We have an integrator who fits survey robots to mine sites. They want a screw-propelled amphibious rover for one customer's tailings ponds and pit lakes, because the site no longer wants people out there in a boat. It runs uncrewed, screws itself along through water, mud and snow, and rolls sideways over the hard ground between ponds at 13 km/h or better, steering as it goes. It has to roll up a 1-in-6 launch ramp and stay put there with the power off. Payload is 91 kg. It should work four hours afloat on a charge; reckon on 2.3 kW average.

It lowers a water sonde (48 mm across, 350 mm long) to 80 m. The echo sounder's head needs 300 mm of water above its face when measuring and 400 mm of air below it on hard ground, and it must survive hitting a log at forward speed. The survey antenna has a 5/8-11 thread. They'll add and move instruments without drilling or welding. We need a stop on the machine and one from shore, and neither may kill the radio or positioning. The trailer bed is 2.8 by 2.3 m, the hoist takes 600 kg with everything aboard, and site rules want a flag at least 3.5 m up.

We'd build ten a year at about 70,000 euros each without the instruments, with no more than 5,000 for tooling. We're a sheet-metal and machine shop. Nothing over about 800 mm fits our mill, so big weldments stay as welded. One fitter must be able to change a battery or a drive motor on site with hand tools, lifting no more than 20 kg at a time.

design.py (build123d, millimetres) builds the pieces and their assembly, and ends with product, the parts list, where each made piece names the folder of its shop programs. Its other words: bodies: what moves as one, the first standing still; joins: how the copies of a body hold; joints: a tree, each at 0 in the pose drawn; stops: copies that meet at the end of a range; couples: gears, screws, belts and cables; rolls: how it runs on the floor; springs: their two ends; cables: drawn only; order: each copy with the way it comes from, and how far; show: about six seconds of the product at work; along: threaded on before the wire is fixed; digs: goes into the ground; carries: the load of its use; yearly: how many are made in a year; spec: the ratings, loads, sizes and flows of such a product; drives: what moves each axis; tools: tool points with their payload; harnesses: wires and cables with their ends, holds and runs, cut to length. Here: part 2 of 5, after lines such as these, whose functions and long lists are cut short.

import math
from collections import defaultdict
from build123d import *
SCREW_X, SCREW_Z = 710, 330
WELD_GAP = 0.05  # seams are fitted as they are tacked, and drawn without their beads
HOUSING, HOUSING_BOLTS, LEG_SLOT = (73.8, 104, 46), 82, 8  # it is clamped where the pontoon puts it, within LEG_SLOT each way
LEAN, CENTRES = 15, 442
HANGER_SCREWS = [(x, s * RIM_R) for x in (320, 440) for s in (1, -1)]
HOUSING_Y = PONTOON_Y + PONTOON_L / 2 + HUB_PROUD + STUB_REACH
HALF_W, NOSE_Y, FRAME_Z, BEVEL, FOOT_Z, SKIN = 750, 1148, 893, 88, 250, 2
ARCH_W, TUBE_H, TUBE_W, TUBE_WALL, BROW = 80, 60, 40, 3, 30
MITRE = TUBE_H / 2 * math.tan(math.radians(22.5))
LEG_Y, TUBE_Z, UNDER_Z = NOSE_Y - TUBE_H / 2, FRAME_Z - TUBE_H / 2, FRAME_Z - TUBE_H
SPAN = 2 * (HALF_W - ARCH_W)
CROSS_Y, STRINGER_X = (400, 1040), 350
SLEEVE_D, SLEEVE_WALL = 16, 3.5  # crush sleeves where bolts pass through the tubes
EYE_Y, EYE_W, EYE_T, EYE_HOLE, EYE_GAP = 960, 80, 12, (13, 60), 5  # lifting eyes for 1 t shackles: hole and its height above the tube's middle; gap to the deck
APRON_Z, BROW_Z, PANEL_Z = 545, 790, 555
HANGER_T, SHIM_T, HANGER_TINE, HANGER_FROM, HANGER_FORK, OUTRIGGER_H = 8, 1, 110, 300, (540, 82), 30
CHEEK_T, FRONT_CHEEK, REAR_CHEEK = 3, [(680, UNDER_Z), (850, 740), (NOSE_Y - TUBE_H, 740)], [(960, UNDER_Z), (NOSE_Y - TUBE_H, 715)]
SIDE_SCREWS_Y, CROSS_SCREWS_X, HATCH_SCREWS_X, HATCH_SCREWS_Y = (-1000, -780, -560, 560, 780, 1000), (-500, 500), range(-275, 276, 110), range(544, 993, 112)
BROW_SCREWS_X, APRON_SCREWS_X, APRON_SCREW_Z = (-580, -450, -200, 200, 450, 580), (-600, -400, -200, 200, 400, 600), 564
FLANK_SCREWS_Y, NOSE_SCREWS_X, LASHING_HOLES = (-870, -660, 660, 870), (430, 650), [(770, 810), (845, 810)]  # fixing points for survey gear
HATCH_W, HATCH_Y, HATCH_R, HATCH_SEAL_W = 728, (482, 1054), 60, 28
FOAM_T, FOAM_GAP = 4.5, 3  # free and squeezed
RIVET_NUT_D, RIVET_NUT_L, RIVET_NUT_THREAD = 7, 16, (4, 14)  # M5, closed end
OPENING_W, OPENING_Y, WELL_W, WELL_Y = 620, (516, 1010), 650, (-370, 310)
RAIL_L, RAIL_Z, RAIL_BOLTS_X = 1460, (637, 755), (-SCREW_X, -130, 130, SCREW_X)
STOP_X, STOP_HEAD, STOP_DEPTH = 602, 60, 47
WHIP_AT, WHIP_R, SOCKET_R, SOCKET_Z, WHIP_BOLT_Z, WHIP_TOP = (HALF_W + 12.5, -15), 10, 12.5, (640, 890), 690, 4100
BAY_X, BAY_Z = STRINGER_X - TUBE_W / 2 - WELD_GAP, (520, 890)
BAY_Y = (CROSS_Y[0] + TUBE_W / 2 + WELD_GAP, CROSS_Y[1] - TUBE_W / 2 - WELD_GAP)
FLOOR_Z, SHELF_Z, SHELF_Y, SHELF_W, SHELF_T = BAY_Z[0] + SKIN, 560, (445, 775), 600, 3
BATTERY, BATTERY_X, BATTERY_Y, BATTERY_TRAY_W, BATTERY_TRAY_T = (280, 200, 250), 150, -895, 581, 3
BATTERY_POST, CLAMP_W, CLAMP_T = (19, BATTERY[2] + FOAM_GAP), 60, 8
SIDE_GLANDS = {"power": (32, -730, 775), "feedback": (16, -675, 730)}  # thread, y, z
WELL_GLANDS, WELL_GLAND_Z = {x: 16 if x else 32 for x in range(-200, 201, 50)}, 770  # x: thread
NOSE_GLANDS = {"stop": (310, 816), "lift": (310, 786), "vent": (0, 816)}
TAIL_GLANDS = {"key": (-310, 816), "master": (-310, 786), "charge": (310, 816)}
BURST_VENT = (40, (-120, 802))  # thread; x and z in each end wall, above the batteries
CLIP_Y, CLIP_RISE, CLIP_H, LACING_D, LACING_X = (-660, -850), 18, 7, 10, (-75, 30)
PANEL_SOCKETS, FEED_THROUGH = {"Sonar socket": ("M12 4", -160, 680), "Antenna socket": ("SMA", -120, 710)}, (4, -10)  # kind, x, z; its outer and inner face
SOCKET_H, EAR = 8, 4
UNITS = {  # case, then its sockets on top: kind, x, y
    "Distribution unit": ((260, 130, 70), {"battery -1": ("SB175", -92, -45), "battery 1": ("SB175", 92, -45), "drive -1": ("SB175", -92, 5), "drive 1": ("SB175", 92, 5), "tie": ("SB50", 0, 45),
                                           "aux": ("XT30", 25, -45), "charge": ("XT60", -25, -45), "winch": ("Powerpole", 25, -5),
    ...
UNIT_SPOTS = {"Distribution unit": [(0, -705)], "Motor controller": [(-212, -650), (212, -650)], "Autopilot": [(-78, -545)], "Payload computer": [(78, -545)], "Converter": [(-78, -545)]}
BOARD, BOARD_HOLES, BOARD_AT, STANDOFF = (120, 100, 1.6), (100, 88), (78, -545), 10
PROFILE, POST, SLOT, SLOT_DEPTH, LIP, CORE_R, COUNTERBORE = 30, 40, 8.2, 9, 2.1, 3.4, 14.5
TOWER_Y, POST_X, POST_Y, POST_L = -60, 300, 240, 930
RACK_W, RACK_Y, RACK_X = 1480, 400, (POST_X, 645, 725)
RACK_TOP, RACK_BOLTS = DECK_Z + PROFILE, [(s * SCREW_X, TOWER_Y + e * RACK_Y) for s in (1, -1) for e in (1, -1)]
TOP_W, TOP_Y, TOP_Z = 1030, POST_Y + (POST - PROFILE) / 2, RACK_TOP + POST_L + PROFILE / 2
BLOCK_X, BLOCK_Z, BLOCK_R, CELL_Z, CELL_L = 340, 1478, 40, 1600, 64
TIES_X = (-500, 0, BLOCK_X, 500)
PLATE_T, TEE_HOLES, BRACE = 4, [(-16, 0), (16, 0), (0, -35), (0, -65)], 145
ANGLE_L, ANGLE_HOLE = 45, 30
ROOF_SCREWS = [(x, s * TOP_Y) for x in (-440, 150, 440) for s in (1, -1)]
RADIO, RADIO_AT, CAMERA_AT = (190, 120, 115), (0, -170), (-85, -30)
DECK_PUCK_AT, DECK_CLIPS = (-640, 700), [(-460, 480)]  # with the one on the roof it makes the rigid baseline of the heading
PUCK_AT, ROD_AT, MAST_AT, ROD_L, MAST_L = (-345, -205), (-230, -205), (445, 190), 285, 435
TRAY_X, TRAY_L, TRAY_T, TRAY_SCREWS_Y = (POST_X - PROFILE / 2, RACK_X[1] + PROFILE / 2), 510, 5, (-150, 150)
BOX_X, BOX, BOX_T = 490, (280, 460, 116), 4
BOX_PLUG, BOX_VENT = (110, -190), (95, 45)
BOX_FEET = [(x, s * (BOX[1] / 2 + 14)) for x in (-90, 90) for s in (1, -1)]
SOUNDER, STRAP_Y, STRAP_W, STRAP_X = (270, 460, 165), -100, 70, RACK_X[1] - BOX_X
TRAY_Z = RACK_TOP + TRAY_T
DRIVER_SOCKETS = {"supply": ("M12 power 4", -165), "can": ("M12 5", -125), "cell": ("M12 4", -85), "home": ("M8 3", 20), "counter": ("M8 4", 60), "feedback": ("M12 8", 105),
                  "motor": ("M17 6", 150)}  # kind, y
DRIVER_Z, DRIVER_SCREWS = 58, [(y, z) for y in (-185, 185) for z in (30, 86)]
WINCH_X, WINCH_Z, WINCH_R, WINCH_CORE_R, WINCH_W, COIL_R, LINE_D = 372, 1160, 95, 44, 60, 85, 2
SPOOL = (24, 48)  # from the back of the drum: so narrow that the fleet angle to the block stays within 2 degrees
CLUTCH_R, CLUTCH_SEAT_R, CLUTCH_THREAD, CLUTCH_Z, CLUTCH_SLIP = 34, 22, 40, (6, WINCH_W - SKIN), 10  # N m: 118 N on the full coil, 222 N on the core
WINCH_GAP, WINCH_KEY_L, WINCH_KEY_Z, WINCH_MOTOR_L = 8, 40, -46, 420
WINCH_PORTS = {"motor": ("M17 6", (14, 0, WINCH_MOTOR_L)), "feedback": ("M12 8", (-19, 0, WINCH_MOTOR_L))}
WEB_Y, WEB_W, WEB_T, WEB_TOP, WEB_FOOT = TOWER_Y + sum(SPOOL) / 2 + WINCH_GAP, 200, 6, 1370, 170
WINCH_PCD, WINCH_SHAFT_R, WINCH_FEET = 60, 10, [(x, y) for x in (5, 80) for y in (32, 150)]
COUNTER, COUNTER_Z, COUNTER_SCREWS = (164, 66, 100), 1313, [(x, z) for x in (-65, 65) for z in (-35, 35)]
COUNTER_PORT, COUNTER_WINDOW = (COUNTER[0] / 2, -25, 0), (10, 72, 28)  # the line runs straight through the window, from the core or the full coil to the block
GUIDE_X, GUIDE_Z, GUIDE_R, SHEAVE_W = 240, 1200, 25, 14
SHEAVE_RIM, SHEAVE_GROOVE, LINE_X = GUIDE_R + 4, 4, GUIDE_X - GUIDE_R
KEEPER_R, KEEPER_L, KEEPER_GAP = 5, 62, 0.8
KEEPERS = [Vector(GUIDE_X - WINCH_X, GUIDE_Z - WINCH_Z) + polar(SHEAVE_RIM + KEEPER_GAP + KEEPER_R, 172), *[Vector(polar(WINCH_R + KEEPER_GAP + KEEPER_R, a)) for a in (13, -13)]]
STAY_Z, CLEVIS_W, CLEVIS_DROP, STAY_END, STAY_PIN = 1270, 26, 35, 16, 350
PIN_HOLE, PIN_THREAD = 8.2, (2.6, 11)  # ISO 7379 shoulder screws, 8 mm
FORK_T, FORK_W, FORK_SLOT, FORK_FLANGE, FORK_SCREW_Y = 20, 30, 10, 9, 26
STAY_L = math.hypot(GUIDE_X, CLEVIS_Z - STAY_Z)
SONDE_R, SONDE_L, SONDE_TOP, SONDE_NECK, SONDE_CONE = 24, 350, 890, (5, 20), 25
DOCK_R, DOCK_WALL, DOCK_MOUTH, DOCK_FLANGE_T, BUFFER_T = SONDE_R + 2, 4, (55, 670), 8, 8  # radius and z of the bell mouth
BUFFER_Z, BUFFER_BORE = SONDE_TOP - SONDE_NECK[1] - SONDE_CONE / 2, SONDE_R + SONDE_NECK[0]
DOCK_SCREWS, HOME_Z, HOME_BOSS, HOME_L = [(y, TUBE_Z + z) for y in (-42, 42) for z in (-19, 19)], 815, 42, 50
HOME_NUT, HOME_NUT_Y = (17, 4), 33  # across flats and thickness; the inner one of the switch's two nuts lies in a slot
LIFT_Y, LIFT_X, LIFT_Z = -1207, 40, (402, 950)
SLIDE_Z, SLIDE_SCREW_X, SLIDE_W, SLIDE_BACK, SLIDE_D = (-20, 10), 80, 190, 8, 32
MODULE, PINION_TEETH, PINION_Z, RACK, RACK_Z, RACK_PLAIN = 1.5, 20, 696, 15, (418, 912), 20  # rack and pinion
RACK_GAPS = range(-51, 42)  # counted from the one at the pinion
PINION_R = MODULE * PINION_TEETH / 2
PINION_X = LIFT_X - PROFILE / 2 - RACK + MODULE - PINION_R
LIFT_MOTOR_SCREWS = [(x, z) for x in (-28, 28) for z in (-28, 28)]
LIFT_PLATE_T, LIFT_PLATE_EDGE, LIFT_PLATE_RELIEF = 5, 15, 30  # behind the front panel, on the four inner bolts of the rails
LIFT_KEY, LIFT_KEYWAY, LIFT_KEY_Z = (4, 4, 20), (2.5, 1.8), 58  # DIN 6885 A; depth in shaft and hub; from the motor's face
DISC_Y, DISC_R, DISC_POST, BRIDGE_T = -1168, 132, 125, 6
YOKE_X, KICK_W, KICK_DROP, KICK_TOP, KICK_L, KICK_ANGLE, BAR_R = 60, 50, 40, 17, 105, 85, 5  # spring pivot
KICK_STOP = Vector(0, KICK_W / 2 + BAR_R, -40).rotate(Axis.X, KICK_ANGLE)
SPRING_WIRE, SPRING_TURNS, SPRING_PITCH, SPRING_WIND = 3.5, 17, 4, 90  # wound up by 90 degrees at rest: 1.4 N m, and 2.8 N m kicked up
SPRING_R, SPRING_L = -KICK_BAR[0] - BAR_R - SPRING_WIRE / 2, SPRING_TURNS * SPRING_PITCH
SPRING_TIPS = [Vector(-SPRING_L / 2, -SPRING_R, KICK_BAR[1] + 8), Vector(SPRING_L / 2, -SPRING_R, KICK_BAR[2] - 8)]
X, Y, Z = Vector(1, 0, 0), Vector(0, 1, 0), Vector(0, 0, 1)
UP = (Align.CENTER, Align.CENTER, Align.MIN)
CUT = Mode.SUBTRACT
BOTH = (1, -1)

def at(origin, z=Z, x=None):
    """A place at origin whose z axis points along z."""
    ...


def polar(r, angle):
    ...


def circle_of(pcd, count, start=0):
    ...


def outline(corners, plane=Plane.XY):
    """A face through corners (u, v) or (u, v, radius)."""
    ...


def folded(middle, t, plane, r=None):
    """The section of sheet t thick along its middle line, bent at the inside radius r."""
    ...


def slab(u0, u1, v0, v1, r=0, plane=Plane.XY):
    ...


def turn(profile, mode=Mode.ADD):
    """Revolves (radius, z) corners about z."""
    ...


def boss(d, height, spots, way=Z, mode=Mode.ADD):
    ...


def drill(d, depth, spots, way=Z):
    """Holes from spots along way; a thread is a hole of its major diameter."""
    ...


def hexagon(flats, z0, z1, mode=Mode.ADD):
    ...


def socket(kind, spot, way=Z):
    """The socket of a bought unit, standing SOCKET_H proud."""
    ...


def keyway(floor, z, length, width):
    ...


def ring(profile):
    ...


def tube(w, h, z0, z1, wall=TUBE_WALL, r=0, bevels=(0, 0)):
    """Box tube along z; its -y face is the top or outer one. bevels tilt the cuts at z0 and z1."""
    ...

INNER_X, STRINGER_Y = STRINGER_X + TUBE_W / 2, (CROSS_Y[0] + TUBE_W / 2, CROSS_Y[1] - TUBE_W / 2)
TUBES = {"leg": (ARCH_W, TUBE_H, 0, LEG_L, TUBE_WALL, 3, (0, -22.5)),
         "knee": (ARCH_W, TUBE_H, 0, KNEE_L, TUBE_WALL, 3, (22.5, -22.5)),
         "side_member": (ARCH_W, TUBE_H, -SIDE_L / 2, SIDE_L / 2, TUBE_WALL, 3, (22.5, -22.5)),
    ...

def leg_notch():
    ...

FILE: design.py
def leg_slots():
    y, reach = LEG_Y - HOUSING_Y - HOUSING[2] / 2, LEG_SLOT + 4.25
    return [slab(y - reach, y + reach, z - 4.25, z + 4.25, 4.25, Plane.YZ) for z in (SCREW_Z - FOOT_Z + s * HOUSING_BOLTS / 2 for s in BOTH)]


def leg(rails):
    with BuildPart() as part:
        tube(*TUBES["leg"])
        extrude(leg_notch(), TUBE_H, dir=Y, mode=CUT)
        extrude(leg_slots(), ARCH_W, both=True, mode=CUT)
        for z in rails:
            drill(SLEEVE_D + 0.1, TUBE_H, [(0, -TUBE_H / 2, z - FOOT_Z)], Y)
    return part.part


def make_front_leg():
    return leg(RAIL_Z)


def make_rear_leg():
    return leg(())


TUBE_NUTS = {"side_member": SIDE_SCREWS_Y, "cross_member": (*CROSS_SCREWS_X, *HATCH_SCREWS_X), "brow_tube": BROW_SCREWS_X, "bay_stringer": [y - STRINGER_Y[0] for y in HATCH_SCREWS_Y]}
APRON_NUTS = [(TUBE_W / 2, APRON_Z - APRON_SCREW_Z, x) for x in APRON_SCREWS_X]


def member(name, through=(), bore=PIN_HOLE):
    """A tube with holes for rivet nuts in its top wall, and bolt holes through both walls."""
    height = TUBES[name][1]
    with BuildPart() as part:
        tube(*TUBES[name])
        for d, depth, places in ((RIVET_NUT_D, TUBE_WALL, TUBE_NUTS.get(name)), (bore, height, through)):
            if places:
                drill(d, depth, [(0, -height / 2, z) for z in places], Y)
    return part.part


def make_knee():
    return member("knee")


def flank_nuts(s):
    return [(s * ARCH_W / 2, 0, y) for y in FLANK_SCREWS_Y]


def make_side_member():  # drilled alike for both sides
    drilled = member("side_member", [TOWER_Y + s * RACK_Y for s in BOTH], SLEEVE_D + 0.1)
    with BuildPart() as part:
        add(drilled)
        drill(RIVET_NUT_D, ARCH_W, flank_nuts(-1), X)
    return part.part


def make_cross_member():
    return member("cross_member")


def make_brow_tube():
    return member("brow_tube")


def make_bay_stringer():
    return member("bay_stringer")


DOCK_NUTS = [(-TUBE_W / 2, TUBE_Z - z, TOWER_Y + y) for y, z in DOCK_SCREWS]


def make_well_stringer():  # drilled alike for both sides
    with BuildPart() as part:
        tube(*TUBES["well_stringer"])
        drill(RIVET_NUT_D, TUBE_WALL, DOCK_NUTS, X)
    return part.part


def make_outrigger():
    return member("outrigger")


def make_stay_sleeve():
    return member("stay_sleeve", through=(0, STAY_PIN))


def make_stay_slider():
    return member("stay_slider", through=(STAY_PIN, STAY_L))


def make_apron_tube():
    with BuildPart() as part:
        tube(*TUBES["cross_member"])
        drill(RIVET_NUT_D, TUBE_WALL, APRON_NUTS, -X)
    return part.part


def on_case(u, v):
    """(x, z) of the point u along the +x drive's line of centres and v outboard of it."""
    c, s = polar(1, LEAN)
    return SCREW_X - u * s + v * c, SCREW_Z + u * c + v * s


def make_drive_hanger():
    (crotch, fork), edge, under = HANGER_FORK, SPAN / 2 - WELD_GAP, UNDER_Z - WELD_GAP
    with BuildPart() as plate:
        extrude(outline([(INNER_X + WELD_GAP, UNDER_Z), (INNER_X + WELD_GAP, FRAME_Z - 8), (edge, FRAME_Z - 8), (edge, under), (HALF_W - 12, under), (*on_case(HANGER_FROM, HANGER_TINE), 8),
                         (*on_case(HANGER_FROM, fork), 4), (*on_case(crotch, fork), 26), (*on_case(crotch, -fork), 26), (*on_case(HANGER_FROM, -fork), 4), (*on_case(HANGER_FROM, -HANGER_TINE), 8)]), HANGER_T)
        drill(9, HANGER_T, [on_case(*p) for p in HANGER_SCREWS])
    return plate.part


def make_hanger_shim():
    """Its thickness is chosen to fill the gap between the hangers as welded."""
    holes = [(x, 0) for x, _ in HANGER_SCREWS[::2]]
    with BuildPart() as shim:
        extrude(slab(holes[0][0] - 14, holes[1][0] + 14, -10, 10, 3), SHIM_T)
        drill(9, SHIM_T, holes)
    return shim.part


def cheek(free_edge, holes=()):
    """A gusset in the corner of a side arch."""
    y, corner = NOSE_Y - TUBE_H, BEVEL - TUBE_H + 2 * MITRE
    with BuildPart() as plate:
        extrude(outline([(y, UNDER_Z - corner), (y - corner, UNDER_Z), *free_edge]), CHEEK_T / 2, both=True)
        for spot in holes:
            drill(16, CHEEK_T, [(*spot, -CHEEK_T / 2)])
    return plate.part


def make_front_cheek():
    return cheek(FRONT_CHEEK, LASHING_HOLES)


def make_rear_cheek():
    return cheek(REAR_CHEEK)


def make_whip_socket():
    with BuildPart() as part:
        revolve(slab(SOCKET_R - 2, SOCKET_R, 0, SOCKET_Z[1] - SOCKET_Z[0], 0, Plane.XZ), Axis.Z)
        drill(PIN_HOLE, 2 * SOCKET_R, [(0, -SOCKET_R, WHIP_BOLT_Z - SOCKET_Z[0])], Y)
    return part.part


def make_lifting_eye():
    """It lies flat on the outside of the side member, so that the pull doesn't bend the tube's wall."""
    d, z = EYE_HOLE
    with BuildPart() as eye:
        extrude(outline([(-EYE_W / 2, -22, 3), (EYE_W / 2, -22, 3), (EYE_W / 2, TUBE_H / 2, 5), (22, z + 20, 15), (-22, z + 20, 15), (-EYE_W / 2, TUBE_H / 2, 5)]), EYE_T)
        drill(d, EYE_T, [(0, z)])
    return eye.part


def make_bolt_sleeve():
    with BuildPart() as sleeve:
        Cylinder(SLEEVE_D / 2, TUBE_H, align=UP)
        drill(SLEEVE_D - 2 * SLEEVE_WALL, TUBE_H, [(0, 0)])
    return sleeve.part


def make_lacing_rod():
    with BuildPart() as rod:
        Cylinder(LACING_D / 2, 2 * BAY_Y[0])
    return rod.part


def make_bay_shell():
    x, z = BAY_X - SKIN / 2, BAY_Z[0] + SKIN / 2
    with BuildPart() as shell:
        extrude(folded([(-x, BAY_Z[1]), (-x, z), (x, z), (x, BAY_Z[1])], SKIN, Plane.XZ.offset(BAY_Y[0])), BAY_Y[1] - BAY_Y[0])
        for d, y, height in SIDE_GLANDS.values():
            drill(d + 0.5, 2 * BAY_X, [(-BAY_X, y, height)], X)
    return shell.part


def bay_wall(glands):
    x, z = BAY_X - SKIN - 0.1, FLOOR_Z + 0.1
    with BuildPart() as wall:
        extrude(outline([(-x, BAY_Z[1]), (-x, z, 2.5), (x, z, 2.5), (x, BAY_Z[1])]), SKIN)
        for d, spot in glands:
            drill(d + 0.5, SKIN, [spot])
    return wall.part


def make_bay_well_wall():
    return bay_wall([(d, (x, WELL_GLAND_Z)) for x, d in WELL_GLANDS.items()])


def make_bay_front_wall():
    return bay_wall([(16, spot) for spot in NOSE_GLANDS.values()] + [BURST_VENT])


def make_bay_rear_wall():
    return bay_wall([(16, spot) for spot in TAIL_GLANDS.values()] + [BURST_VENT])


def ear_holes(size):
    return [(a * (size[0] / 2 + 8), b * (size[1] / 2 - 20)) for a in BOTH for b in BOTH]


def make_equipment_shelf():
    z = SHELF_Z - SHELF_T / 2
    with BuildPart() as shelf:
        extrude(folded([(-SHELF_Y[1], FLOOR_Z), (-SHELF_Y[1], z), (-SHELF_Y[0], z), (-SHELF_Y[0], FLOOR_Z)], SHELF_T, Plane.YZ), SHELF_W / 2, both=True)
        drill(RIVET_NUT_D, SHELF_T, sorted({(x + u, y + v, SHELF_Z) for name, spots in UNIT_SPOTS.items() for x, y in spots for u, v in ear_holes(UNITS[name][0])}), -Z)
        drill(3, SHELF_T, [(BOARD_AT[0] + x, BOARD_AT[1] + y, SHELF_Z) for x, y in BOARD_SCREWS], -Z)
    return shelf.part


def make_battery_tray():
    y, z = BATTERY[1] / 2 + 2, BATTERY_TRAY_T / 2
    with BuildPart() as tray:
        extrude(folded([(-y, 30), (-y, z), (y, z), (y, 30)], BATTERY_TRAY_T, Plane.YZ), BATTERY_TRAY_W / 2, both=True)
    return tray.part


def make_battery_stop():
    with BuildPart() as stop:
        extrude(slab(-BATTERY[1] / 2 - 5, BATTERY[1] / 2 + 5, 0, 30, 2), SKIN)
    return stop.part


def make_battery_post():
    with BuildPart() as post:
        Cylinder(BATTERY_POST[0] / 2, BATTERY_POST[1], align=UP)
        drill(8, 18, [(0, 0, BATTERY_POST[1])], -Z)
        drill(6.8, 22, [(0, 0, BATTERY_POST[1])], -Z)
    return post.part


def make_battery_clamp():
    with BuildPart() as bar:
        extrude(slab(-BATTERY_X, BATTERY_X, -CLAMP_W / 2, CLAMP_W / 2, 8), CLAMP_T)
        drill(9, CLAMP_T, [(0, 0)])
    return bar.part


def make_battery_pad():
    with BuildPart() as pad:
        extrude(slab(20, BATTERY_X, -CLAMP_W / 2, CLAMP_W / 2, 8), FOAM_T)
    return pad.part


HATCH_FRAME_SCREWS = [(s * STRINGER_X, -y) for s in BOTH for y in HATCH_SCREWS_Y] + [(x, -CROSS_Y[1]) for x in HATCH_SCREWS_X]
HATCH_NUTS = [(x, -HATCH_Y[0] - HATCH_SEAL_W / 2) for x in HATCH_SCREWS_X]
DECK_SCREWS = [(s * SCREW_X, y) for s in BOTH for y in SIDE_SCREWS_Y] + [(x, s * y) for s in BOTH for y in CROSS_Y for x in CROSS_SCREWS_X] + [(x, s * CROSS_Y[0]) for s in BOTH for x in HATCH_SCREWS_X]


def opening(s):
    return slab(-OPENING_W / 2, OPENING_W / 2, s * OPENING_Y[0], s * OPENING_Y[1], 25)


def make_deck():
    with BuildPart() as deck:
        extrude(slab(-HALF_W, HALF_W, BEVEL - NOSE_Y, NOSE_Y - BEVEL, 2), SKIN)
        extrude([opening(-1), opening(1), slab(-WELL_W / 2, WELL_W / 2, *WELL_Y, 25)], SKIN, mode=CUT)
        reach = EYE_W / 2 + EYE_GAP  # notches round the lifting eyes and their welds
        extrude([slab(s * HALF_W - EYE_GAP, s * HALF_W + EYE_GAP, e * EYE_Y - reach, e * EYE_Y + reach) for s in BOTH for e in BOTH], SKIN, mode=CUT)
        drill(6.5, SKIN, DECK_SCREWS + [(x, s * y) for x, y in HATCH_FRAME_SCREWS for s in BOTH])
        drill(RIVET_NUT_D, SKIN, [(x, s * y) for x, y in HATCH_NUTS for s in BOTH])
        drill(9, SKIN, RACK_BOLTS)
        drill(16.5, SKIN, [DECK_PUCK_AT])
    return deck.part


def hatch_outline(inset=0):
    return slab(inset - HATCH_W / 2, HATCH_W / 2 - inset, inset - HATCH_Y[1], -inset - HATCH_Y[0], HATCH_R - inset)


def make_hatch():
    with BuildPart() as lid:
        extrude(hatch_outline(), SKIN)
        drill(6.5, SKIN, HATCH_FRAME_SCREWS + HATCH_NUTS)
    return lid.part


def make_hatch_gasket():
    with BuildPart() as gasket:
        extrude(hatch_outline() - hatch_outline(HATCH_SEAL_W), FOAM_T)
        drill(10, FOAM_T, HATCH_FRAME_SCREWS + HATCH_NUTS)  # for the spacers that set its squeeze
    return gasket.part


BEVEL_OUT = (Z - Y).normalized()
PANEL_KNEE = (-NOSE_Y - SKIN / 2, FRAME_Z - BEVEL + 1)
STOP_AT = Vector(STOP_X, PANEL_KNEE[0] + BEVEL / 2 - 2, PANEL_KNEE[1] + BEVEL / 2 - 2) + BEVEL_OUT * (SKIN / 2)
PANEL_FACE = -NOSE_Y - SKIN
KEY_SWITCH_AT, MASTER_AT, CHARGE_AT = (-500, PANEL_FACE, 735), (-590, PANEL_FACE, 715), (540, PANEL_FACE, 735)  # on the rear panel
PANEL_SCREWS = [(x, PANEL_FACE, BROW_Z) for x in BROW_SCREWS_X] + [(x, PANEL_FACE, APRON_SCREW_Z) for x in APRON_SCREWS_X]
NOSE_SCREWS = [(s * x, PANEL_FACE, sum(RAIL_Z) / 2) for s in BOTH for x in NOSE_SCREWS_X]


def end_panel():
    extrude(folded([(PANEL_KNEE[0], PANEL_Z), PANEL_KNEE, (PANEL_KNEE[0] + BEVEL, PANEL_KNEE[1] + BEVEL)], SKIN, Plane.YZ), HALF_W, both=True)
    drill(6.5, SKIN, PANEL_SCREWS, Y)


def make_rear_panel():
    with BuildPart() as panel:
        end_panel()
        drill(22.3, SKIN, [KEY_SWITCH_AT, MASTER_AT], Y)  # IEC 60947-5 button holes
        drill(25.5, SKIN, [CHARGE_AT], Y)
    return panel.part


def lift_motor_holes(y, t):
    drill(30.3, t, [(PINION_X, y, PINION_Z)], Y)
    drill(5.5, t, [(PINION_X + x, y, PINION_Z + z) for x, z in LIFT_MOTOR_SCREWS], Y)


def make_front_panel():
    with BuildPart() as panel:
        end_panel()
        drill(9, SKIN, [(x, PANEL_FACE, z) for x in RAIL_BOLTS_X for z in RAIL_Z], Y)
        drill(22.3, SKIN, [STOP_AT], -BEVEL_OUT)  # IEC 60947-5 button hole
        lift_motor_holes(PANEL_FACE, SKIN)
        drill(16.5, SKIN, [(x, PANEL_FACE, z) for _, x, z in PANEL_SOCKETS.values()], Y)
        drill(5.5, SKIN, NOSE_SCREWS, Y)
    return panel.part


# ---------------------------------------------------------------- rack and tower

def profile_section(size):
    """Outline and corner voids of a slot 8 profile."""
    h, void = size / 2, size / 2 - 11.5
    half = [(h - SLOT_DEPTH, 4), (h - 4.8, 8.2), (h - LIP, 8.2), (h - LIP, SLOT / 2), (h, SLOT / 2), (h, h - 1.5), (h - 0.45, h - 0.45)]
    side = [(x, -y) for x, y in half[-2::-1]] + half
    corner = [(h - 1.7 - a * void, h - 1.7 - b * void) for a, b in ((0, 0), (1, 0), (1, 1), (0, 1))]
    quarters = ((1, 0), (0, 1), (-1, 0), (0, -1))
    return [(x * c - y * s, x * s + y * c) for c, s in quarters for x, y in side], [[(x * c - y * s, x * s + y * c) for x, y in corner] for c, s in quarters]


PROFILES = {"front_rail": (PROFILE, RAIL_L), "rack_beam": (PROFILE, RACK_W), "rack_tie": (PROFILE, 2 * RACK_Y - PROFILE), "tower_post": (POST, POST_L),
            "top_beam": (PROFILE, TOP_W), "top_tie": (PROFILE, 2 * TOP_Y - PROFILE), "lift_upright": (PROFILE, LIFT_Z[1] - LIFT_Z[0])}


def profile(name, tapped=(), across=(), down=()):
    """A length of profile about z = 0, with M8 threads in the ends named and bolt holes from -x and +y, counterbored to the core."""
    size, length = PROFILES[name]
    rim, voids = profile_section(size)
    with BuildPart() as bar:
        extrude(Pos(0, 0, -length / 2) * (outline(rim) - [outline(v) for v in voids]), length)
        Cylinder(CORE_R, length, mode=CUT)
        for s in tapped:
            drill(8, 22, [(0, 0, s * length / 2)], Z * -s)
        for way, places in ((X, across), (-Y, down)):
            if mouths := [Z * z - way * (size / 2) for z in places]:
                drill(9, size, mouths, way)
                drill(COUNTERBORE, SLOT_DEPTH, mouths, way)
    return bar.part


def make_front_rail():
    return profile("front_rail", across=RAIL_BOLTS_X)


def make_rack_beam():
    return profile("rack_beam", across=[s * x for x in RACK_X for s in BOTH], down=(-SCREW_X, SCREW_X))


def make_rack_tie():
    return profile("rack_tie", BOTH)


def make_post_tie():
    return profile("rack_tie", BOTH, down=(-POST_Y, POST_Y))


def make_tower_post():
    return profile("tower_post", (-1,))


def make_top_beam():
    return profile("top_beam", across=(*TIES_X, -BLOCK_X))  # drilled alike for front and rear


def make_top_tie():
    return profile("top_tie", BOTH)


def make_lift_upright():
    return profile("lift_upright", BOTH)


def make_tee_plate():
    with BuildPart() as plate:
        extrude(outline([(-27, 14, 3), (-27, -14, 3), (-18, -80, 3), (18, -80, 3), (27, -14, 3), (27, 14, 3)]), PLATE_T)
        drill(6.6, PLATE_T, TEE_HOLES)
    return plate.part


def make_corner_brace():
    half = BRACE / math.sqrt(2)
    with BuildPart() as plate:
        extrude(outline([(-half - 34, -16, 2), (half + 34, -16, 2), (half + 2, 16, 2), (-half - 2, 16, 2)]), PLATE_T)
        drill(6.6, PLATE_T, [(-half, 0), (half, 0)])
    return plate.part


def make_post_angle():
    t = PLATE_T / 2
    with BuildPart() as angle:
        extrude(folded([(ANGLE_L, t), (t, t), (t, ANGLE_L)], PLATE_T, Plane.YZ), 14, both=True)
        drill(6.6, PLATE_T, [(0, ANGLE_HOLE, 0)])
        drill(6.6, PLATE_T, [(0, 0, ANGLE_HOLE)], Y)
    return angle.part


CAMERA_SCREWS = circle_of(70, 3, 90)


def make_roof_plate():
    with BuildPart() as plate:
        extrude(slab(-TOP_W / 2, TOP_W / 2, -TOP_Y - 13, TOP_Y + 13, 6), SKIN)
        drill(6.6, SKIN, ROOF_SCREWS)
        drill(5.5, SKIN, [Vector(RADIO_AT) + p for p in ear_holes(RADIO)] + [Vector(CAMERA_AT) + p for p in CAMERA_SCREWS])
        drill(16.5, SKIN, [PUCK_AT, ROD_AT, MAST_AT])
        drill(24, SKIN, [CAMERA_AT])
    return plate.part


def make_payload_tray():
    (x0, x1), y, notch_x, notch_y = TRAY_X, TRAY_L / 2, POST_X + POST / 2 + 3, POST_Y - POST / 2 - 3
    with BuildPart() as tray:
        extrude(outline([(x1, y, 6), (notch_x, y, 3), (notch_x, notch_y, 2), (x0, notch_y, 3), (x0, -notch_y, 3), (notch_x, -notch_y, 2), (notch_x, -y, 3), (x1, -y, 6)]), TRAY_T)
        extrude(slab(BOX_X - 100, BOX_X + 100, -190, 190, 20), TRAY_T, mode=CUT)  # drains
        drill(6.6, TRAY_T, [(x, v) for x in RACK_X[:2] for v in TRAY_SCREWS_Y])
        drill(5, TRAY_T, [(BOX_X + x, v) for x, v in BOX_FEET] + [(BOX_X + s * STRAP_X, STRAP_Y) for s in BOTH])
    return tray.part


def make_sounder_strap():
    x, top, foot = SOUNDER[0] / 2 + 1.5, SOUNDER[2] + SKIN / 2, STRAP_X + 12
    with BuildPart() as strap:
        extrude(folded([(-foot, SKIN / 2), (-x, SKIN / 2), (-x, top), (x, top), (x, SKIN / 2), (foot, SKIN / 2)], SKIN, Plane.XZ), STRAP_W / 2, both=True)
        drill(5.5, SKIN, [(s * STRAP_X, 0) for s in BOTH])
    return strap.part


# ---------------------------------------------------------------- winch

def make_winch_box():
    x, top = (BOX[0] - BOX_T) / 2, BOX[2] - BOX_T / 2
    with BuildPart() as hood:
        extrude(folded([(-x, 0), (-x, top), (x, top), (x, 0)], BOX_T, Plane.XZ), BOX[1] / 2, both=True)
        drill(26, BOX_T, [(-BOX[0] / 2, y, DRIVER_Z) for _, y in DRIVER_SOCKETS.values()], X)
        drill(5.5, BOX_T, [(-BOX[0] / 2, y, z) for y, z in DRIVER_SCREWS], X)
        drill(9, BOX_T, [(WINCH_X - BOX_X + u, WEB_Y - TOWER_Y + v, BOX[2]) for u, v in WINCH_FEET], -Z)
        drill(16.5, BOX_T, [(*BOX_PLUG, BOX[2])], -Z)
    return hood.part


def make_winch_box_end():
    x, top = BOX[0] / 2 - BOX_T - WELD_GAP, BOX[2] - BOX_T - WELD_GAP
    with BuildPart() as end:
        extrude(folded([(24, BOX_T / 2), (-BOX_T / 2, BOX_T / 2), (-BOX_T / 2, top)], BOX_T, Plane.YZ), x, both=True)
        fillet(end.edges().filter_by(Axis.Y).group_by(Axis.Z)[-1], 1.25 * BOX_T)
        drill(10, BOX_T, [(-BOX_VENT[0], 0, BOX_VENT[1])], -Y)
        drill(5.5, BOX_T, [(u, v - BOX[1] / 2) for u, v in BOX_FEET if v > 0])
    return end.part


def make_winch_bracket():
    """Its origin is the drum's axis, on the front of the web."""
    foot, top, ear, half = TRAY_Z + BOX[2] - WINCH_Z, WEB_TOP - WINCH_Z, GUIDE_X - WINCH_X, WEB_W / 2
    with BuildPart() as bracket:
        extrude(folded([(WEB_FOOT, foot + WEB_T / 2), (WEB_T / 2, foot + WEB_T / 2), (WEB_T / 2, foot + 30)], WEB_T, Plane.YZ), half, both=True)
        extrude(outline([(half, foot + 30), (half, -55, 10), (half + 10, -35, 10), (half + 10, 35, 10), (half, 55, 10), (half, top, 15), (-half, top, 15),
                         (-half, STAY_Z - WINCH_Z + 40, 10), (ear - 18, STAY_Z - WINCH_Z + 14, 10), (ear - 52, GUIDE_Z - WINCH_Z - 6, 10),
                         (-half, GUIDE_Z - WINCH_Z - 60, 10), (-half, foot + 30)], Plane.XZ), -WEB_T)
        drill(45.3, WEB_T, [(0, 0, 0)], Y)
        drill(6.6, WEB_T, [(x, 0, z) for x, z in circle_of(WINCH_PCD, 4, 45)] + [(ear, 0, GUIDE_Z - WINCH_Z)], Y)
        drill(5.5, WEB_T, [(x, 0, COUNTER_Z - WINCH_Z + z) for x, z in COUNTER_SCREWS] + [(p.X, 0, p.Y) for p in KEEPERS], Y)
        drill(9, WEB_T, [(ear, 0, STAY_Z - WINCH_Z)], Y)
        drill(9, WEB_T, [(x, y, foot) for x, y in WINCH_FEET])
    return bracket.part


DRUM_WEB, DRUM_SKIRT = (sum(SPOOL) / 2 - 5, sum(SPOOL) / 2 + 5), SPOOL[0] - (WINCH_W - SPOOL[1])  # both flanges are equally thick
DRUM_BACK = [(WINCH_R - 3, 0), (WINCH_R - 3, DRUM_SKIRT), (CLUTCH_R + 1, DRUM_SKIRT), (CLUTCH_R + 1, DRUM_WEB[0]), (CLUTCH_SEAT_R + 0.5, DRUM_WEB[0]), (CLUTCH_SEAT_R, DRUM_WEB[0] + 0.5)]
DRUM_FRONT = [(CLUTCH_R + 1.5, WINCH_W), (CLUTCH_R + 1, WINCH_W - 0.5), (CLUTCH_R + 1, DRUM_WEB[1]), (CLUTCH_SEAT_R + 0.5, DRUM_WEB[1]), (CLUTCH_SEAT_R, DRUM_WEB[1] - 0.5)]
LINE_ANCHOR, WINCH_SHOULDER = (-WINCH_CORE_R - 3, 0, DRUM_SKIRT), -WEB_T - WINCH_GAP - CLUTCH_Z[0]
WINCH_TIP = WINCH_SHOULDER + CLUTCH_Z[0] - CLUTCH_Z[1] + 0.5


def make_winch_drum():
    """Its web is gripped between the two linings of the slip clutch."""
    with BuildPart() as drum:
        turn([(WINCH_R, 0), (WINCH_R, SPOOL[0]), (WINCH_CORE_R, SPOOL[0]), (WINCH_CORE_R, SPOOL[1]), (WINCH_R, SPOOL[1]), (WINCH_R, WINCH_W - 2), (WINCH_R - 2, WINCH_W), *DRUM_FRONT, *DRUM_BACK[::-1]])
        drill(3, SPOOL[0] - DRUM_SKIRT, [LINE_ANCHOR])  # the line's end is knotted behind it
    return drum.part


def make_clutch_hub():  # with its lining and sliding bush
    (z0, z1), seat = CLUTCH_Z, CLUTCH_SEAT_R - 0.04
    with BuildPart() as hub:
        turn([(WINCH_SHAFT_R, z0), (CLUTCH_THREAD / 2, z0), (CLUTCH_THREAD / 2, DRUM_WEB[0] + 2), (seat, DRUM_WEB[0] + 2), (seat, DRUM_WEB[1]), (CLUTCH_R, DRUM_WEB[1]), (CLUTCH_R, z1), (WINCH_SHAFT_R, z1)])
        extrude(slab(0, WINCH_SHAFT_R + 2.8, -3, 3), z1, mode=CUT)  # DIN 6885 keyway
    return hub.part


def make_clutch_nut():  # with its disc spring, pressure plate and lining
    z0, z1 = CLUTCH_Z[0] + 3, DRUM_WEB[0]
    return ring([(CLUTCH_THREAD / 2, z0), (28, z0), (28, z1 - 12), (CLUTCH_R, z1 - 9), (CLUTCH_R, z1), (CLUTCH_THREAD / 2, z1)])


def make_clutch_cover():
    """It holds the clutch on the shaft and keeps rain off the linings."""
    with BuildPart() as cover:
        Cylinder(CLUTCH_R, SKIN, align=UP)
        drill(8.4, SKIN, [(0, 0)])
    return cover.part


def make_line_keeper():
    with BuildPart() as post:
        Cylinder(KEEPER_R, KEEPER_L, align=UP)
        drill(5, 12, [(0, 0)])
        drill(4.2, 15, [(0, 0)])
    return post.part


def make_sonde_dock():
    """The sonde is wound up into it, against the buffer; z is the line."""
    (bell, foot), outer, lid, wall = DOCK_MOUTH, DOCK_R + DOCK_WALL, BUFFER_Z + BUFFER_T, STRINGER_X - TUBE_W / 2 - LINE_X
    top = lid + 8
    with BuildPart() as dock:
        turn([(0, foot), (bell + 5, foot, 1), (outer, foot + 70, 60), (outer, top, 3), (0, top)])
        rib = [(0, foot + 110), (wall, UNDER_Z + 2), (wall, FRAME_Z - 2), (outer, top - 3), (0, top - 3)]
        extrude([outline(rib, Plane.XZ.offset(s * 20)) for s in BOTH], 3, both=True)
        extrude(slab(-52, 52, UNDER_Z + 2, FRAME_Z - 2, 6, Plane.YZ.offset(wall)), -DOCK_FLANGE_T)
        boss(28, HOME_BOSS, [(0, 0, HOME_Z)], Y)
        turn([(0, foot), (bell, foot), (DOCK_R, foot + 70, 64), (DOCK_R, lid), (12, lid, 3), (12, top, 3), (20, top), (20, top + 1), (0, top + 1)], CUT)
        drill(12.5, HOME_BOSS, [(0, 0, HOME_Z)], Y)
        extrude(slab(-HOME_NUT[0] / 2 - 0.3, HOME_NUT[0] / 2 + 0.3, HOME_NUT_Y - 0.5, HOME_NUT_Y + HOME_NUT[1], 0, Plane.XY.offset(HOME_Z)), 15, both=True, mode=CUT)
        drill(5.5, DOCK_FLANGE_T, [(wall, y, z) for y, z in DOCK_SCREWS], -X)
    return dock.part


def make_dock_buffer():
    with BuildPart() as buffer:
        Cylinder(DOCK_R - 0.5, BUFFER_T, align=UP)
        drill(BUFFER_BORE, BUFFER_T, [(0, 0)])
    return buffer.part


def make_home_switch():
    with BuildPart() as switch:
        boss(12, HOME_L, [(0, 0, DOCK_R + 0.5)])
    return switch.part


def make_switch_nut():
    with BuildPart() as nut:
        hexagon(HOME_NUT[0], 0, HOME_NUT[1])
        drill(12, HOME_NUT[1], [(0, 0)])
    return nut.part


def make_winch_motor():
    with BuildPart() as motor:
        turn([(12.6, 20), (12.6, -3), (22.5, -3), (22.5, 0), (38, 0), (38, 120), (42, 120), (42, 140), (36, 140), (36, 330), (38, 330), (38, WINCH_MOTOR_L, 8), (0, WINCH_MOTOR_L), (0, 20)])
        drill(6, 12, circle_of(WINCH_PCD, 4, 45))
        for kind, spot in WINCH_PORTS.values():
            socket(kind, spot)
    return motor.part


def make_winch_motor_output():
    shoulder, tip = WINCH_SHOULDER, WINCH_TIP
    with BuildPart() as shaft:
        turn([(0, tip), (WINCH_SHAFT_R - 0.51, tip), (WINCH_SHAFT_R - 0.01, tip + 0.5), (WINCH_SHAFT_R - 0.01, shoulder), (12.5, shoulder), (12.5, 19.9), (0, 19.9)])
        keyway(WINCH_SHAFT_R - 3.5, WINCH_KEY_Z, WINCH_KEY_L, 6)
        drill(8, 22, [(0, 0, tip)])
    return shaft.part


SPINDLE_L = WEB_Y - TOWER_Y + SHEAVE_W / 2 + 0.2
SPINDLE = [(9.5, 0), (10, 0.5), (10, SPINDLE_L - SHEAVE_W - 0.4), (5.95, SPINDLE_L - SHEAVE_W - 0.4), (5.95, SPINDLE_L - 0.5), (5.45, SPINDLE_L)]


def make_sheave_spindle():
    with BuildPart() as spindle:
        turn([(0, 0), *SPINDLE, (0, SPINDLE_L)])
        for z, way in ((0, Z), (SPINDLE_L, -Z)):
            drill(6, 14, [(0, 0, z)], way)
            drill(5, 18, [(0, 0, z)], way)
    return spindle.part


def make_guide_sheave():
    with BuildPart() as sheave:
        turn([(6.5, 0), (SHEAVE_RIM, 0), (SHEAVE_RIM, SHEAVE_W), (6, SHEAVE_W), (6, 0.5)])
        revolve(slab(GUIDE_R - LINE_D / 2, SHEAVE_RIM, (SHEAVE_W - SHEAVE_GROOVE) / 2, (SHEAVE_W + SHEAVE_GROOVE) / 2, 0, Plane.XZ), Axis.Z, mode=CUT)
    return sheave.part

def make_clevis():
    y = (CLEVIS_W + SKIN) / 2
    with BuildPart() as clevis:
        extrude(folded([(-y, -CLEVIS_DROP - 13), (-y, -SKIN / 2), (y, -SKIN / 2), (y, -CLEVIS_DROP - 13)], SKIN, Plane.YZ), PROFILE / 2, both=True)
        drill(6.6, SKIN, [(0, 0, 0)], -Z)
        drill(8.4, 2 * CLEVIS_W, [(0, -CLEVIS_W, -CLEVIS_DROP)], Y)
    return clevis.part


def make_block_fork():
    end, side, low = FORK_SCREW_Y + 10, FORK_W / 2, -CLEVIS_DROP - 14
    half = [(end, 0), (end, -FORK_FLANGE, 2), (side, -FORK_FLANGE, 4), (side, low, 3), (FORK_SLOT / 2, low, 1), (FORK_SLOT / 2, 15 - CLEVIS_DROP, 3)]
    with BuildPart() as fork:
        extrude(outline(half + [(-y, *rest) for y, *rest in half[::-1]], Plane.YZ), FORK_T / 2, both=True)
        drill(6.6, FORK_FLANGE, [(0, s * FORK_SCREW_Y, 0) for s in BOTH], -Z)
        drill(PIN_HOLE, FORK_W, [(0, -side, -CLEVIS_DROP)], Y)
    return fork.part


EYE_BOLT_L = 200


def make_eye_bolt():
    with BuildPart() as bolt:
        boss(18, 9, [(0, -4.5, 0)], Y)
        boss(8, EYE_BOLT_L, [(0, 0, 0)], -Z)
        drill(8.2, 9, [(0, -4.5, 0)], Y)
    return bolt.part


def make_load_cell():
    with BuildPart() as cell:
        turn([(0, -CELL_L / 2), (9, -CELL_L / 2), (9, -20), (17, -20), (17, 20), (9, 20), (9, CELL_L / 2), (0, CELL_L / 2)])
        for s in BOTH:
            drill(8, 15, [(0, 0, s * CELL_L / 2)], Z * -s)
        boss(9, 14, [(0, -10, 0)], -Y)
    return cell.part


def make_block_cheeks():
    top = CELL_Z - CELL_L / 2 - BLOCK_Z
    with BuildPart() as block:
        extrude(outline([(0, 105, 12), (-76, -47, 46), (76, -47, 46)], Plane.XZ), 11, both=True)
        extrude(slab(-60, 60, -60, 56, 0, Plane.XZ), 8.2, both=True, mode=CUT)
        boss(12, 28, [(0, -14, 0)], Y)
        turn([(0, 70), (8, 70), (8, top), (4, top), (4, top + 12), (0, top + 12)])
    return block.part


def make_block_sheave():
    return ring([(6.05, -8), (BLOCK_R + 4, -8), (BLOCK_R + 4, -5), (BLOCK_R - LINE_D / 2, -1.2), (BLOCK_R - LINE_D / 2, 1.2), (BLOCK_R + 4, 5), (BLOCK_R + 4, 8), (6.05, 8)])


def make_line_counter():
    (w, d, h), (x0, x1, wide) = COUNTER, COUNTER_WINDOW
    with BuildPart() as counter:
        extrude(slab(-w / 2, w / 2, -h / 2, h / 2, 10, Plane.XZ), d)
        extrude(slab(-40, 40, -36, 36, 6, Plane.XZ), d + 8)  # encoder cover
        extrude(slab(x0, x1, TOWER_Y - WEB_Y - wide / 2, TOWER_Y - WEB_Y + wide / 2, 6), h, both=True, mode=CUT)  # its wheels swing with the line; they aren't drawn
        drill(5, 10, [(x, 0, z) for x, z in COUNTER_SCREWS], -Y)
        socket("M8", COUNTER_PORT, X)
    return counter.part


def make_winch_driver():
    """Its socket face lies on x = 0."""
    with BuildPart() as driver:
        extrude(slab(-200, 200, DRIVER_Z - 38, DRIVER_Z + 38, 6, Plane.YZ), 60)
        drill(5, 10, [(0, y, z) for y, z in DRIVER_SCREWS], X)
        for kind, y in DRIVER_SOCKETS.values():
            socket(kind, (0, y, DRIVER_Z), -X)
    return driver.part


def make_sonde():
    r, neck = SONDE_NECK
    with BuildPart() as sonde:
        turn([(0, 0), (r, 0), (r, -neck), (SONDE_R, -neck - SONDE_CONE), (SONDE_R, -SONDE_L, 5), (0, -SONDE_L)])
        for plane in (Plane.XZ, Plane.YZ):  # windows of the sensor guard
            extrude(slab(-7, 7, 15 - SONDE_L, 95 - SONDE_L, 7, plane), SONDE_R, both=True, mode=CUT)
    return sonde.part


# ---------------------------------------------------------------- sonar lift

TONGUE_Y, TONGUE_X, TONGUE_W = PANEL_FACE - PROFILE - LIFT_Y, LIFT_X + PROFILE / 2 - 8.8, SLOT - 0.4
SLIDE_HALF = [(SLIDE_W / 2, 0, 2), (SLIDE_W / 2, SLIDE_D, 2), (LIFT_X + 20, SLIDE_D, 1), (LIFT_X + 17, TONGUE_Y + TONGUE_W / 2, 4.5), (TONGUE_X, TONGUE_Y + TONGUE_W / 2, 1),
              (TONGUE_X, TONGUE_Y - TONGUE_W / 2, 1), (LIFT_X + 20, TONGUE_Y - TONGUE_W / 2, 4.5), (LIFT_X + 20, SLIDE_BACK, 4.5)]
SLIDE_OUTLINE = SLIDE_HALF + [(-x, y, r) for x, y, r in SLIDE_HALF[::-1]]


def make_lift_guide():
    """Its two tongues run in the outer slots of the uprights."""
    with BuildPart() as guide:
        extrude(outline(SLIDE_OUTLINE, Plane.XY.offset(SLIDE_Z[0])), SLIDE_Z[1] - SLIDE_Z[0])
        drill(6.6, SLIDE_D, [(s * SLIDE_SCREW_X, 0, 0) for s in BOTH], Y)
    return guide.part


RACK_SCREWS = [RACK_Z[0] + RACK_PLAIN - PINION_Z, RACK_Z[1] - PINION_Z]
BACKLASH = 0.3


def make_lift_rack():
    """Its pitch line is z, with a gap at z = 0; the teeth point to -x."""
    slope, half = math.tan(math.radians(20)), math.pi * MODULE / 4 + BACKLASH / 2
    gap = outline([(x, s * (half - x * slope)) for x, s in ((-MODULE, 1), (1.25 * MODULE, 1), (1.25 * MODULE, -1), (-MODULE, -1))], Plane.XZ)
    with BuildPart() as rack:
        extrude(slab(-MODULE, RACK - MODULE, RACK_SCREWS[0] - 12, RACK_SCREWS[1] + 12, 0, Plane.XZ), RACK / 2, both=True)
        extrude([Pos(0, RACK / 2, k * math.pi * MODULE) * gap for k in RACK_GAPS], RACK, mode=CUT)
        drill(6.6, RACK, [(-MODULE, 0, z) for z in RACK_SCREWS], X)
    return rack.part


PINION_HUB_R, PINION_L, PINION_BORE, PINION_SCREW_Z = 12, 27, 12, 21


def make_lift_pinion():
    base, root, tip = PINION_R * math.cos(math.radians(20)), PINION_R - 1.25 * MODULE, PINION_R + MODULE
    involute = lambda r: math.degrees(math.tan(math.acos(base / r)) - math.acos(base / r))
    half = lambda r: 90 / PINION_TEETH + involute(PINION_R) - involute(max(r, base))
    radii = [base + (tip - base) * k / 4 for k in range(5)]
    with BuildPart() as pinion:
        with BuildSketch(mode=Mode.PRIVATE) as tooth:
            with BuildLine():
                for s in BOTH:
                    Spline(*[polar(r, s * half(r)) for r in radii])
                    Line((0, 0), polar(base, s * half(base)))
                ThreePointArc(polar(tip, half(tip)), (tip, 0), polar(tip, -half(tip)))
            make_face()
        with BuildSketch():
            Circle(root)
            with PolarLocations(0, PINION_TEETH):
                add(tooth.sketch)
        extrude(amount=RACK)
        boss(2 * PINION_HUB_R, PINION_L, [(0, 0)])
        drill(PINION_BORE, PINION_L, [(0, 0)])
        extrude(slab(0, PINION_BORE / 2 + LIFT_KEYWAY[1], -LIFT_KEY[0] / 2, LIFT_KEY[0] / 2), PINION_L, mode=CUT)  # DIN 6885 keyway, under a tooth
        drill(5, PINION_HUB_R, [(0, 0, PINION_SCREW_Z)], -Y)
    return pinion.part


def make_lift_motor_plate():
    """It carries the pinion's overhung load from the motor to the rails."""
    x = RAIL_BOLTS_X[2]
    _, socket_x, socket_z = PANEL_SOCKETS["Antenna socket"]
    with BuildPart() as plate:
        with BuildSketch(Plane.XZ.offset(NOSE_Y)):
            with Locations((0, sum(RAIL_Z) / 2)):
                RectangleRounded(2 * (x + LIFT_PLATE_EDGE), RAIL_Z[1] - RAIL_Z[0] + 2 * LIFT_PLATE_EDGE, 8)
        extrude(amount=LIFT_PLATE_T, dir=Y)
        drill(9, LIFT_PLATE_T, [(s * x, -NOSE_Y, z) for s in BOTH for z in RAIL_Z], Y)
        lift_motor_holes(-NOSE_Y, LIFT_PLATE_T)
        drill(LIFT_PLATE_RELIEF, LIFT_PLATE_T, [(socket_x, -NOSE_Y, socket_z)], Y)  # round the antenna socket's nut
    return plate.part


LIFT_PORT = (163, -10, -29)


def make_lift_motor():
    """Its mounting face lies on z = 0, with the bearing nose above it."""
    with BuildPart() as motor:
        extrude(slab(-38, 38, -38, 38, 8), -56)
        boss(52, 125, [(38, -10, -29)], X)
        boss(30, 39, [(0, 0)])
        drill(PINION_BORE + 0.1, 59, [(0, 0, -20)])
        drill(5, 12, LIFT_MOTOR_SCREWS, -Z)
        socket("M12", LIFT_PORT, X)
    return motor.part


def make_lift_motor_output():
    with BuildPart() as shaft:
        boss(PINION_BORE - 0.02, 91, [(0, 0, -19.9)])
        extrude(slab(-6, 6, 5, 7, 0, Plane.XY.offset(43)), 30, mode=CUT)  # flat for the set screw
        keyway(PINION_BORE / 2 - LIFT_KEYWAY[0], LIFT_KEY_Z, LIFT_KEY[2], LIFT_KEY[0])
    return shaft.part


def make_lift_bridge():
    x, y = LIFT_X + PROFILE / 2, DISC_Y - LIFT_Y + 14
    with BuildPart() as plate:
        extrude(outline([(-x, -15, 3), (x, -15, 3), (x, 26, 3), (14, y, 8), (-14, y, 8), (-x, 26, 3)]), BRIDGE_T)
        drill(9, BRIDGE_T, [(-LIFT_X, 0), (LIFT_X, 0), (0, DISC_Y - LIFT_Y)])
    return plate.part


STUD_R, STUD_L, STUD_PITCH, STUD_RELIEF = 7.94, 20, 2.309, 4  # 5/8-11 UNC survey thread
ANTENNA_POST = [(13, 0), (14, 1), (14, DISC_POST - 1), (13, DISC_POST), (STUD_R, DISC_POST), (STUD_R, DISC_POST + STUD_L - 1.6), (STUD_R - 1.6, DISC_POST + STUD_L)]


def make_antenna_post():
    with BuildPart() as post:
        turn([(0, 0), *ANTENNA_POST, (0, DISC_POST + STUD_L)])
        revolve(slab(STUD_R - 1.6, STUD_R, DISC_POST, DISC_POST + STUD_RELIEF, 0, Plane.XZ), Axis.Z, mode=CUT)
        drill(8, 18, [(0, 0)])
        drill(6.8, 22, [(0, 0)])
    return post.part


def make_sonar_yoke():
    """Its origin is the pivot."""
    x, top = YOKE_X + PLATE_T / 2, KICK_DROP + PLATE_T / 2
    with BuildPart() as yoke:
        extrude(folded([(-x, -16), (-x, top), (x, top), (x, -16)], PLATE_T, Plane.XZ), KICK_W / 2, both=True)
        extrude([outline([(0, -16), (KICK_W / 2 + 4, -16, 5), (KICK_STOP.Y + 9, 8, 5), (KICK_STOP.Y + 9, KICK_DROP - 7, 3), (0, KICK_DROP - 7)], Plane.YZ.offset(s * x)) for s in BOTH], PLATE_T / 2, both=True)
        drill(9, PLATE_T, [(s * LIFT_X, 0, KICK_DROP) for s in BOTH])
        drill(6.6, 4 * x, [(-2 * x, 0, 0)], X)
    return yoke.part


ARM_X = YOKE_X - 6


def make_sonar_arm():
    x, foot = ARM_X - PLATE_T / 2, PLATE_T / 2 - KICK_L
    with BuildPart() as arm:
        extrude(folded([(-x, KICK_TOP), (-x, foot), (x, foot), (x, KICK_TOP)], PLATE_T, Plane.XZ), KICK_W / 2, both=True)
        drill(12.3, 4 * x, [(-2 * x, 0, 0)], X)
        drill(16.5, PLATE_T, [(0, 0, -KICK_L)])
    return arm.part


PIVOT_BUSH, PIVOT_THREAD = [(9.5, 0), (10, 0.5), (10, 5.3), (6, 5.3), (6, 23), (5, 24)], (14, 18)
ARBOR = (12.3, 24, 2 * (ARM_X - PLATE_T) - 1.2)


def make_pivot_stud():
    with BuildPart() as stud:
        turn([(0, 0), *PIVOT_BUSH, (0, PIVOT_BUSH[-1][1])])
        drill(6, PIVOT_THREAD[0], [(0, 0)])
        drill(5, PIVOT_THREAD[1], [(0, 0)])
    return stud.part


def make_spring_arbor():
    return washer(*ARBOR)


BARS = {"stop_bar": 2 * (YOKE_X - WELD_GAP), "spring_bar": 2 * (ARM_X - PLATE_T - WELD_GAP)}


def make_stop_bar():
    with BuildPart() as bar:
        Cylinder(BAR_R, BARS["stop_bar"])
    return bar.part


def make_spring_bar():
    with BuildPart() as bar:
        Cylinder(BAR_R, BARS["spring_bar"])
    return bar.part


def make_return_spring():
    """A torsion spring about the pivot, so it has no dead centre; one leg lies behind the stop bar and one behind the spring bar."""
    top, foot = SPRING_TIPS
    coil = at((top.X, 0, 0), X, -Y) * Edge.make_helix(SPRING_PITCH, SPRING_PITCH, SPRING_R)
    with BuildPart() as spring:
        one = sweep(Plane(coil @ 0) * Face(Wire.make_circle(SPRING_WIRE / 2)), coil, is_frenet=True, mode=Mode.PRIVATE)
        with Locations(*[X * (k * SPRING_PITCH) for k in range(SPRING_TURNS)]):
            add(one)
        boss(SPRING_WIRE, top.Z, [top], -Z)
        boss(SPRING_WIRE, -foot.Z, [foot])
    return spring.part


# ---------------------------------------------------------------- board and bought equipment

BOARD_SCREWS = [(a * BOARD_HOLES[0] / 2, b * BOARD_HOLES[1] / 2) for a in BOTH for b in BOTH]


def make_safety_board():
    with BuildPart() as board:
        extrude(slab(-BOARD[0] / 2, BOARD[0] / 2, -BOARD[1] / 2, BOARD[1] / 2), BOARD[2])
        drill(3.2, BOARD[2], BOARD_SCREWS)
    return board.part


def eared_case(size):
    w, d, h = size
    extrude(slab(-w / 2, w / 2, -d / 2, d / 2, 6), h)
    extrude(slab(-w / 2 - 15, w / 2 + 15, 10 - d / 2, d / 2 - 10, 4), EAR)
    drill(5.5, EAR, ear_holes(size))


def unit(name):
    size, sockets = UNITS[name]
    with BuildPart() as case:
        eared_case(size)
        for kind, x, y in sockets.values():
            socket(kind, (x, y, size[2]))
    return case.part


BATTERY_SOCKET = (0, 74, BATTERY[2] - 30)


def make_battery_module():
    w, d, h = BATTERY
    with BuildPart() as battery:
        Box(w, d, h, align=UP)
        fillet(battery.edges(), 6)
        extrude(slab(-70, 70, 48, d, 8, Plane.XY.offset(BATTERY_SOCKET[2])), 30, mode=CUT)
        extrude(slab(-60, 60, -42, 42, 10, Plane.XY.offset(h)), -50, mode=CUT)
        extrude(slab(-12, 12, h - 16, h, 5, Plane.YZ), 60, both=True)  # bar handle, over the centre of mass
        socket("SB175", BATTERY_SOCKET)
    return battery.part


RADIO_SOCKETS = {"net": ("M12 8", (RADIO[0] / 2, 20, 70), X), "mast": ("SMA", (60, RADIO[1] / 2, 30), Y), "rod": ("SMA", (-RADIO[0] / 2, 0, 50), -X), "camera": ("M12 8", (-60, RADIO[1] / 2, 95), Y),
                 "stop": ("M12 4", (RADIO[0] / 2, -25, 40), X)}
SOUNDER_SOCKETS = {"net": ("M12 8", (-SOUNDER[0] / 2, -30, 45), -X), "sonar": ("M12 4", (-SOUNDER[0] / 2, 50, 45), -X), "position": ("SMA", (-SOUNDER[0] / 2, 100, 45), -X)}


def make_radio_box():
    with BuildPart() as box:
        eared_case(RADIO)
        fillet(box.edges().group_by(Axis.Z)[-1], 4)
        for kind, spot, way in RADIO_SOCKETS.values():
            socket(kind, spot, way)
    return box.part


def make_echo_sounder():
    w, d, h = SOUNDER
    with BuildPart() as case:
        extrude(slab(4 - w / 2, w / 2 - 4, 4 - d / 2, d / 2 - 4, 36), h)
        fillet(case.edges().group_by(Axis.Z)[-1], 28)
        extrude(slab(-w / 2, w / 2, -d / 2, d / 2, 40, Plane.XY.offset(0.55 * h)), 16)  # rim of the lid
        extrude([slab(x - 12, x + 12, -d / 2 - 24, d / 2 + 24, 6) for x, _ in BOX_FEET[::2]], EAR)
        drill(5.5, EAR, BOX_FEET)
        extrude(folded([(-60, h - 1), (-60, h + 30), (60, h + 30), (60, h - 1)], 10, Plane.XZ.offset(-20), 8), 11, both=True)  # handle
        for kind, spot, way in SOUNDER_SOCKETS.values():
            boss(28, 6, [spot], -way)
            socket(kind, spot, way)
    return case.part


def make_camera():
    with BuildPart() as camera:
        turn([(0, 0), (50, 0), (50, -62), (42, -66), (42, -110, 41), (0, -110)])
        drill(5, 12, CAMERA_SCREWS, -Z)
        socket("M12", (0, 0, 0))
    return camera.part


AERIAL_PORT_Z = 14


def aerial(base_r, shape):
    """An antenna on an M16 stud, with its socket toward +x."""
    with BuildPart() as antenna:
        turn([(0, -10), (8, -10), (8, 0), (base_r, 0), *shape])
        boss(12, base_r, [(0, 0, AERIAL_PORT_Z)], X)
        socket("SMA", (base_r, 0, AERIAL_PORT_Z), X)
    return antenna.part


PUCK_R, ROD_R, MAST_R = 38, 14, 27


def make_heading_antenna():
    return aerial(PUCK_R + 1, [(PUCK_R, 4), (PUCK_R, 48, 12), (12, 52), (12, 72, 5), (0, 72)])


def make_control_antenna():
    return aerial(ROD_R + 1, [(ROD_R, 4), (ROD_R, 50), (11, 55), (8, ROD_L, 6), (0, ROD_L)])


def make_data_antenna():
    return aerial(MAST_R + 1, [(MAST_R, 4), (MAST_R, MAST_L - 30), (MAST_R + 4, MAST_L - 30), (MAST_R + 4, MAST_L, 5), (0, MAST_L)])


DISC_PORT = (-32, 0, 10)


def make_disc_antenna():
    with BuildPart() as disc:
        turn([(STUD_R, STUD_L + 3), (STUD_R, 0), (22, 0), (30, 22), (75, 22), (DISC_R, 40, 4), (DISC_R, 54, 6), (70, 84, 150), (0, 84)])
        boss(12, 12, [DISC_PORT], X)
        socket("SMA", DISC_PORT, -X)
    return disc.part


STEM_L = 22


def make_transducer():
    return ring([(0, -35), (44, -35, 8), (44, 0, 4), (8, 0), (8, STEM_L), (0, STEM_L)])


def make_whip():
    top = WHIP_TOP - SOCKET_Z[0]
    with BuildPart() as whip:
        turn([(0, 0), (WHIP_R, 0), (WHIP_R, 2100), (14, 2150), (14, 2600), (20, 2630), (20, top - 100), (6, top - 20), (6, top), (0, top)])  # its flag is furled round the top
        drill(8.4, 2 * WHIP_R, [(0, -WHIP_R, WHIP_BOLT_Z - SOCKET_Z[0])], Y)
    return whip.part


def make_stop_button():  # head and bezel as one piece
    return ring([(0, -13), (11, -13), (11, 0), (15, 0), (15, 11), (9, 11), (9, 20), (STOP_HEAD / 2, 20, 1.5), (STOP_HEAD / 2, 39, 14), (0, 39)])


def make_key_switch():  # lock and bezel as one piece, with the key out
    return ring([(0, -13), (11, -13), (11, 0), (15, 0), (15, 9, 1), (9.5, 9), (9.5, 16, 1), (0, 16)])


def make_master_switch():  # handle and bezel as one piece
    with BuildPart() as switch:
        turn([(0, -13), (11, -13), (11, 0), (32, 0), (32, 14, 3), (0, 14)])
        extrude(slab(-7, 7, -30, 30, 6), 36)
        drill(8, 14, [(-7, 20, 25)], X)  # for a padlock
    return switch.part
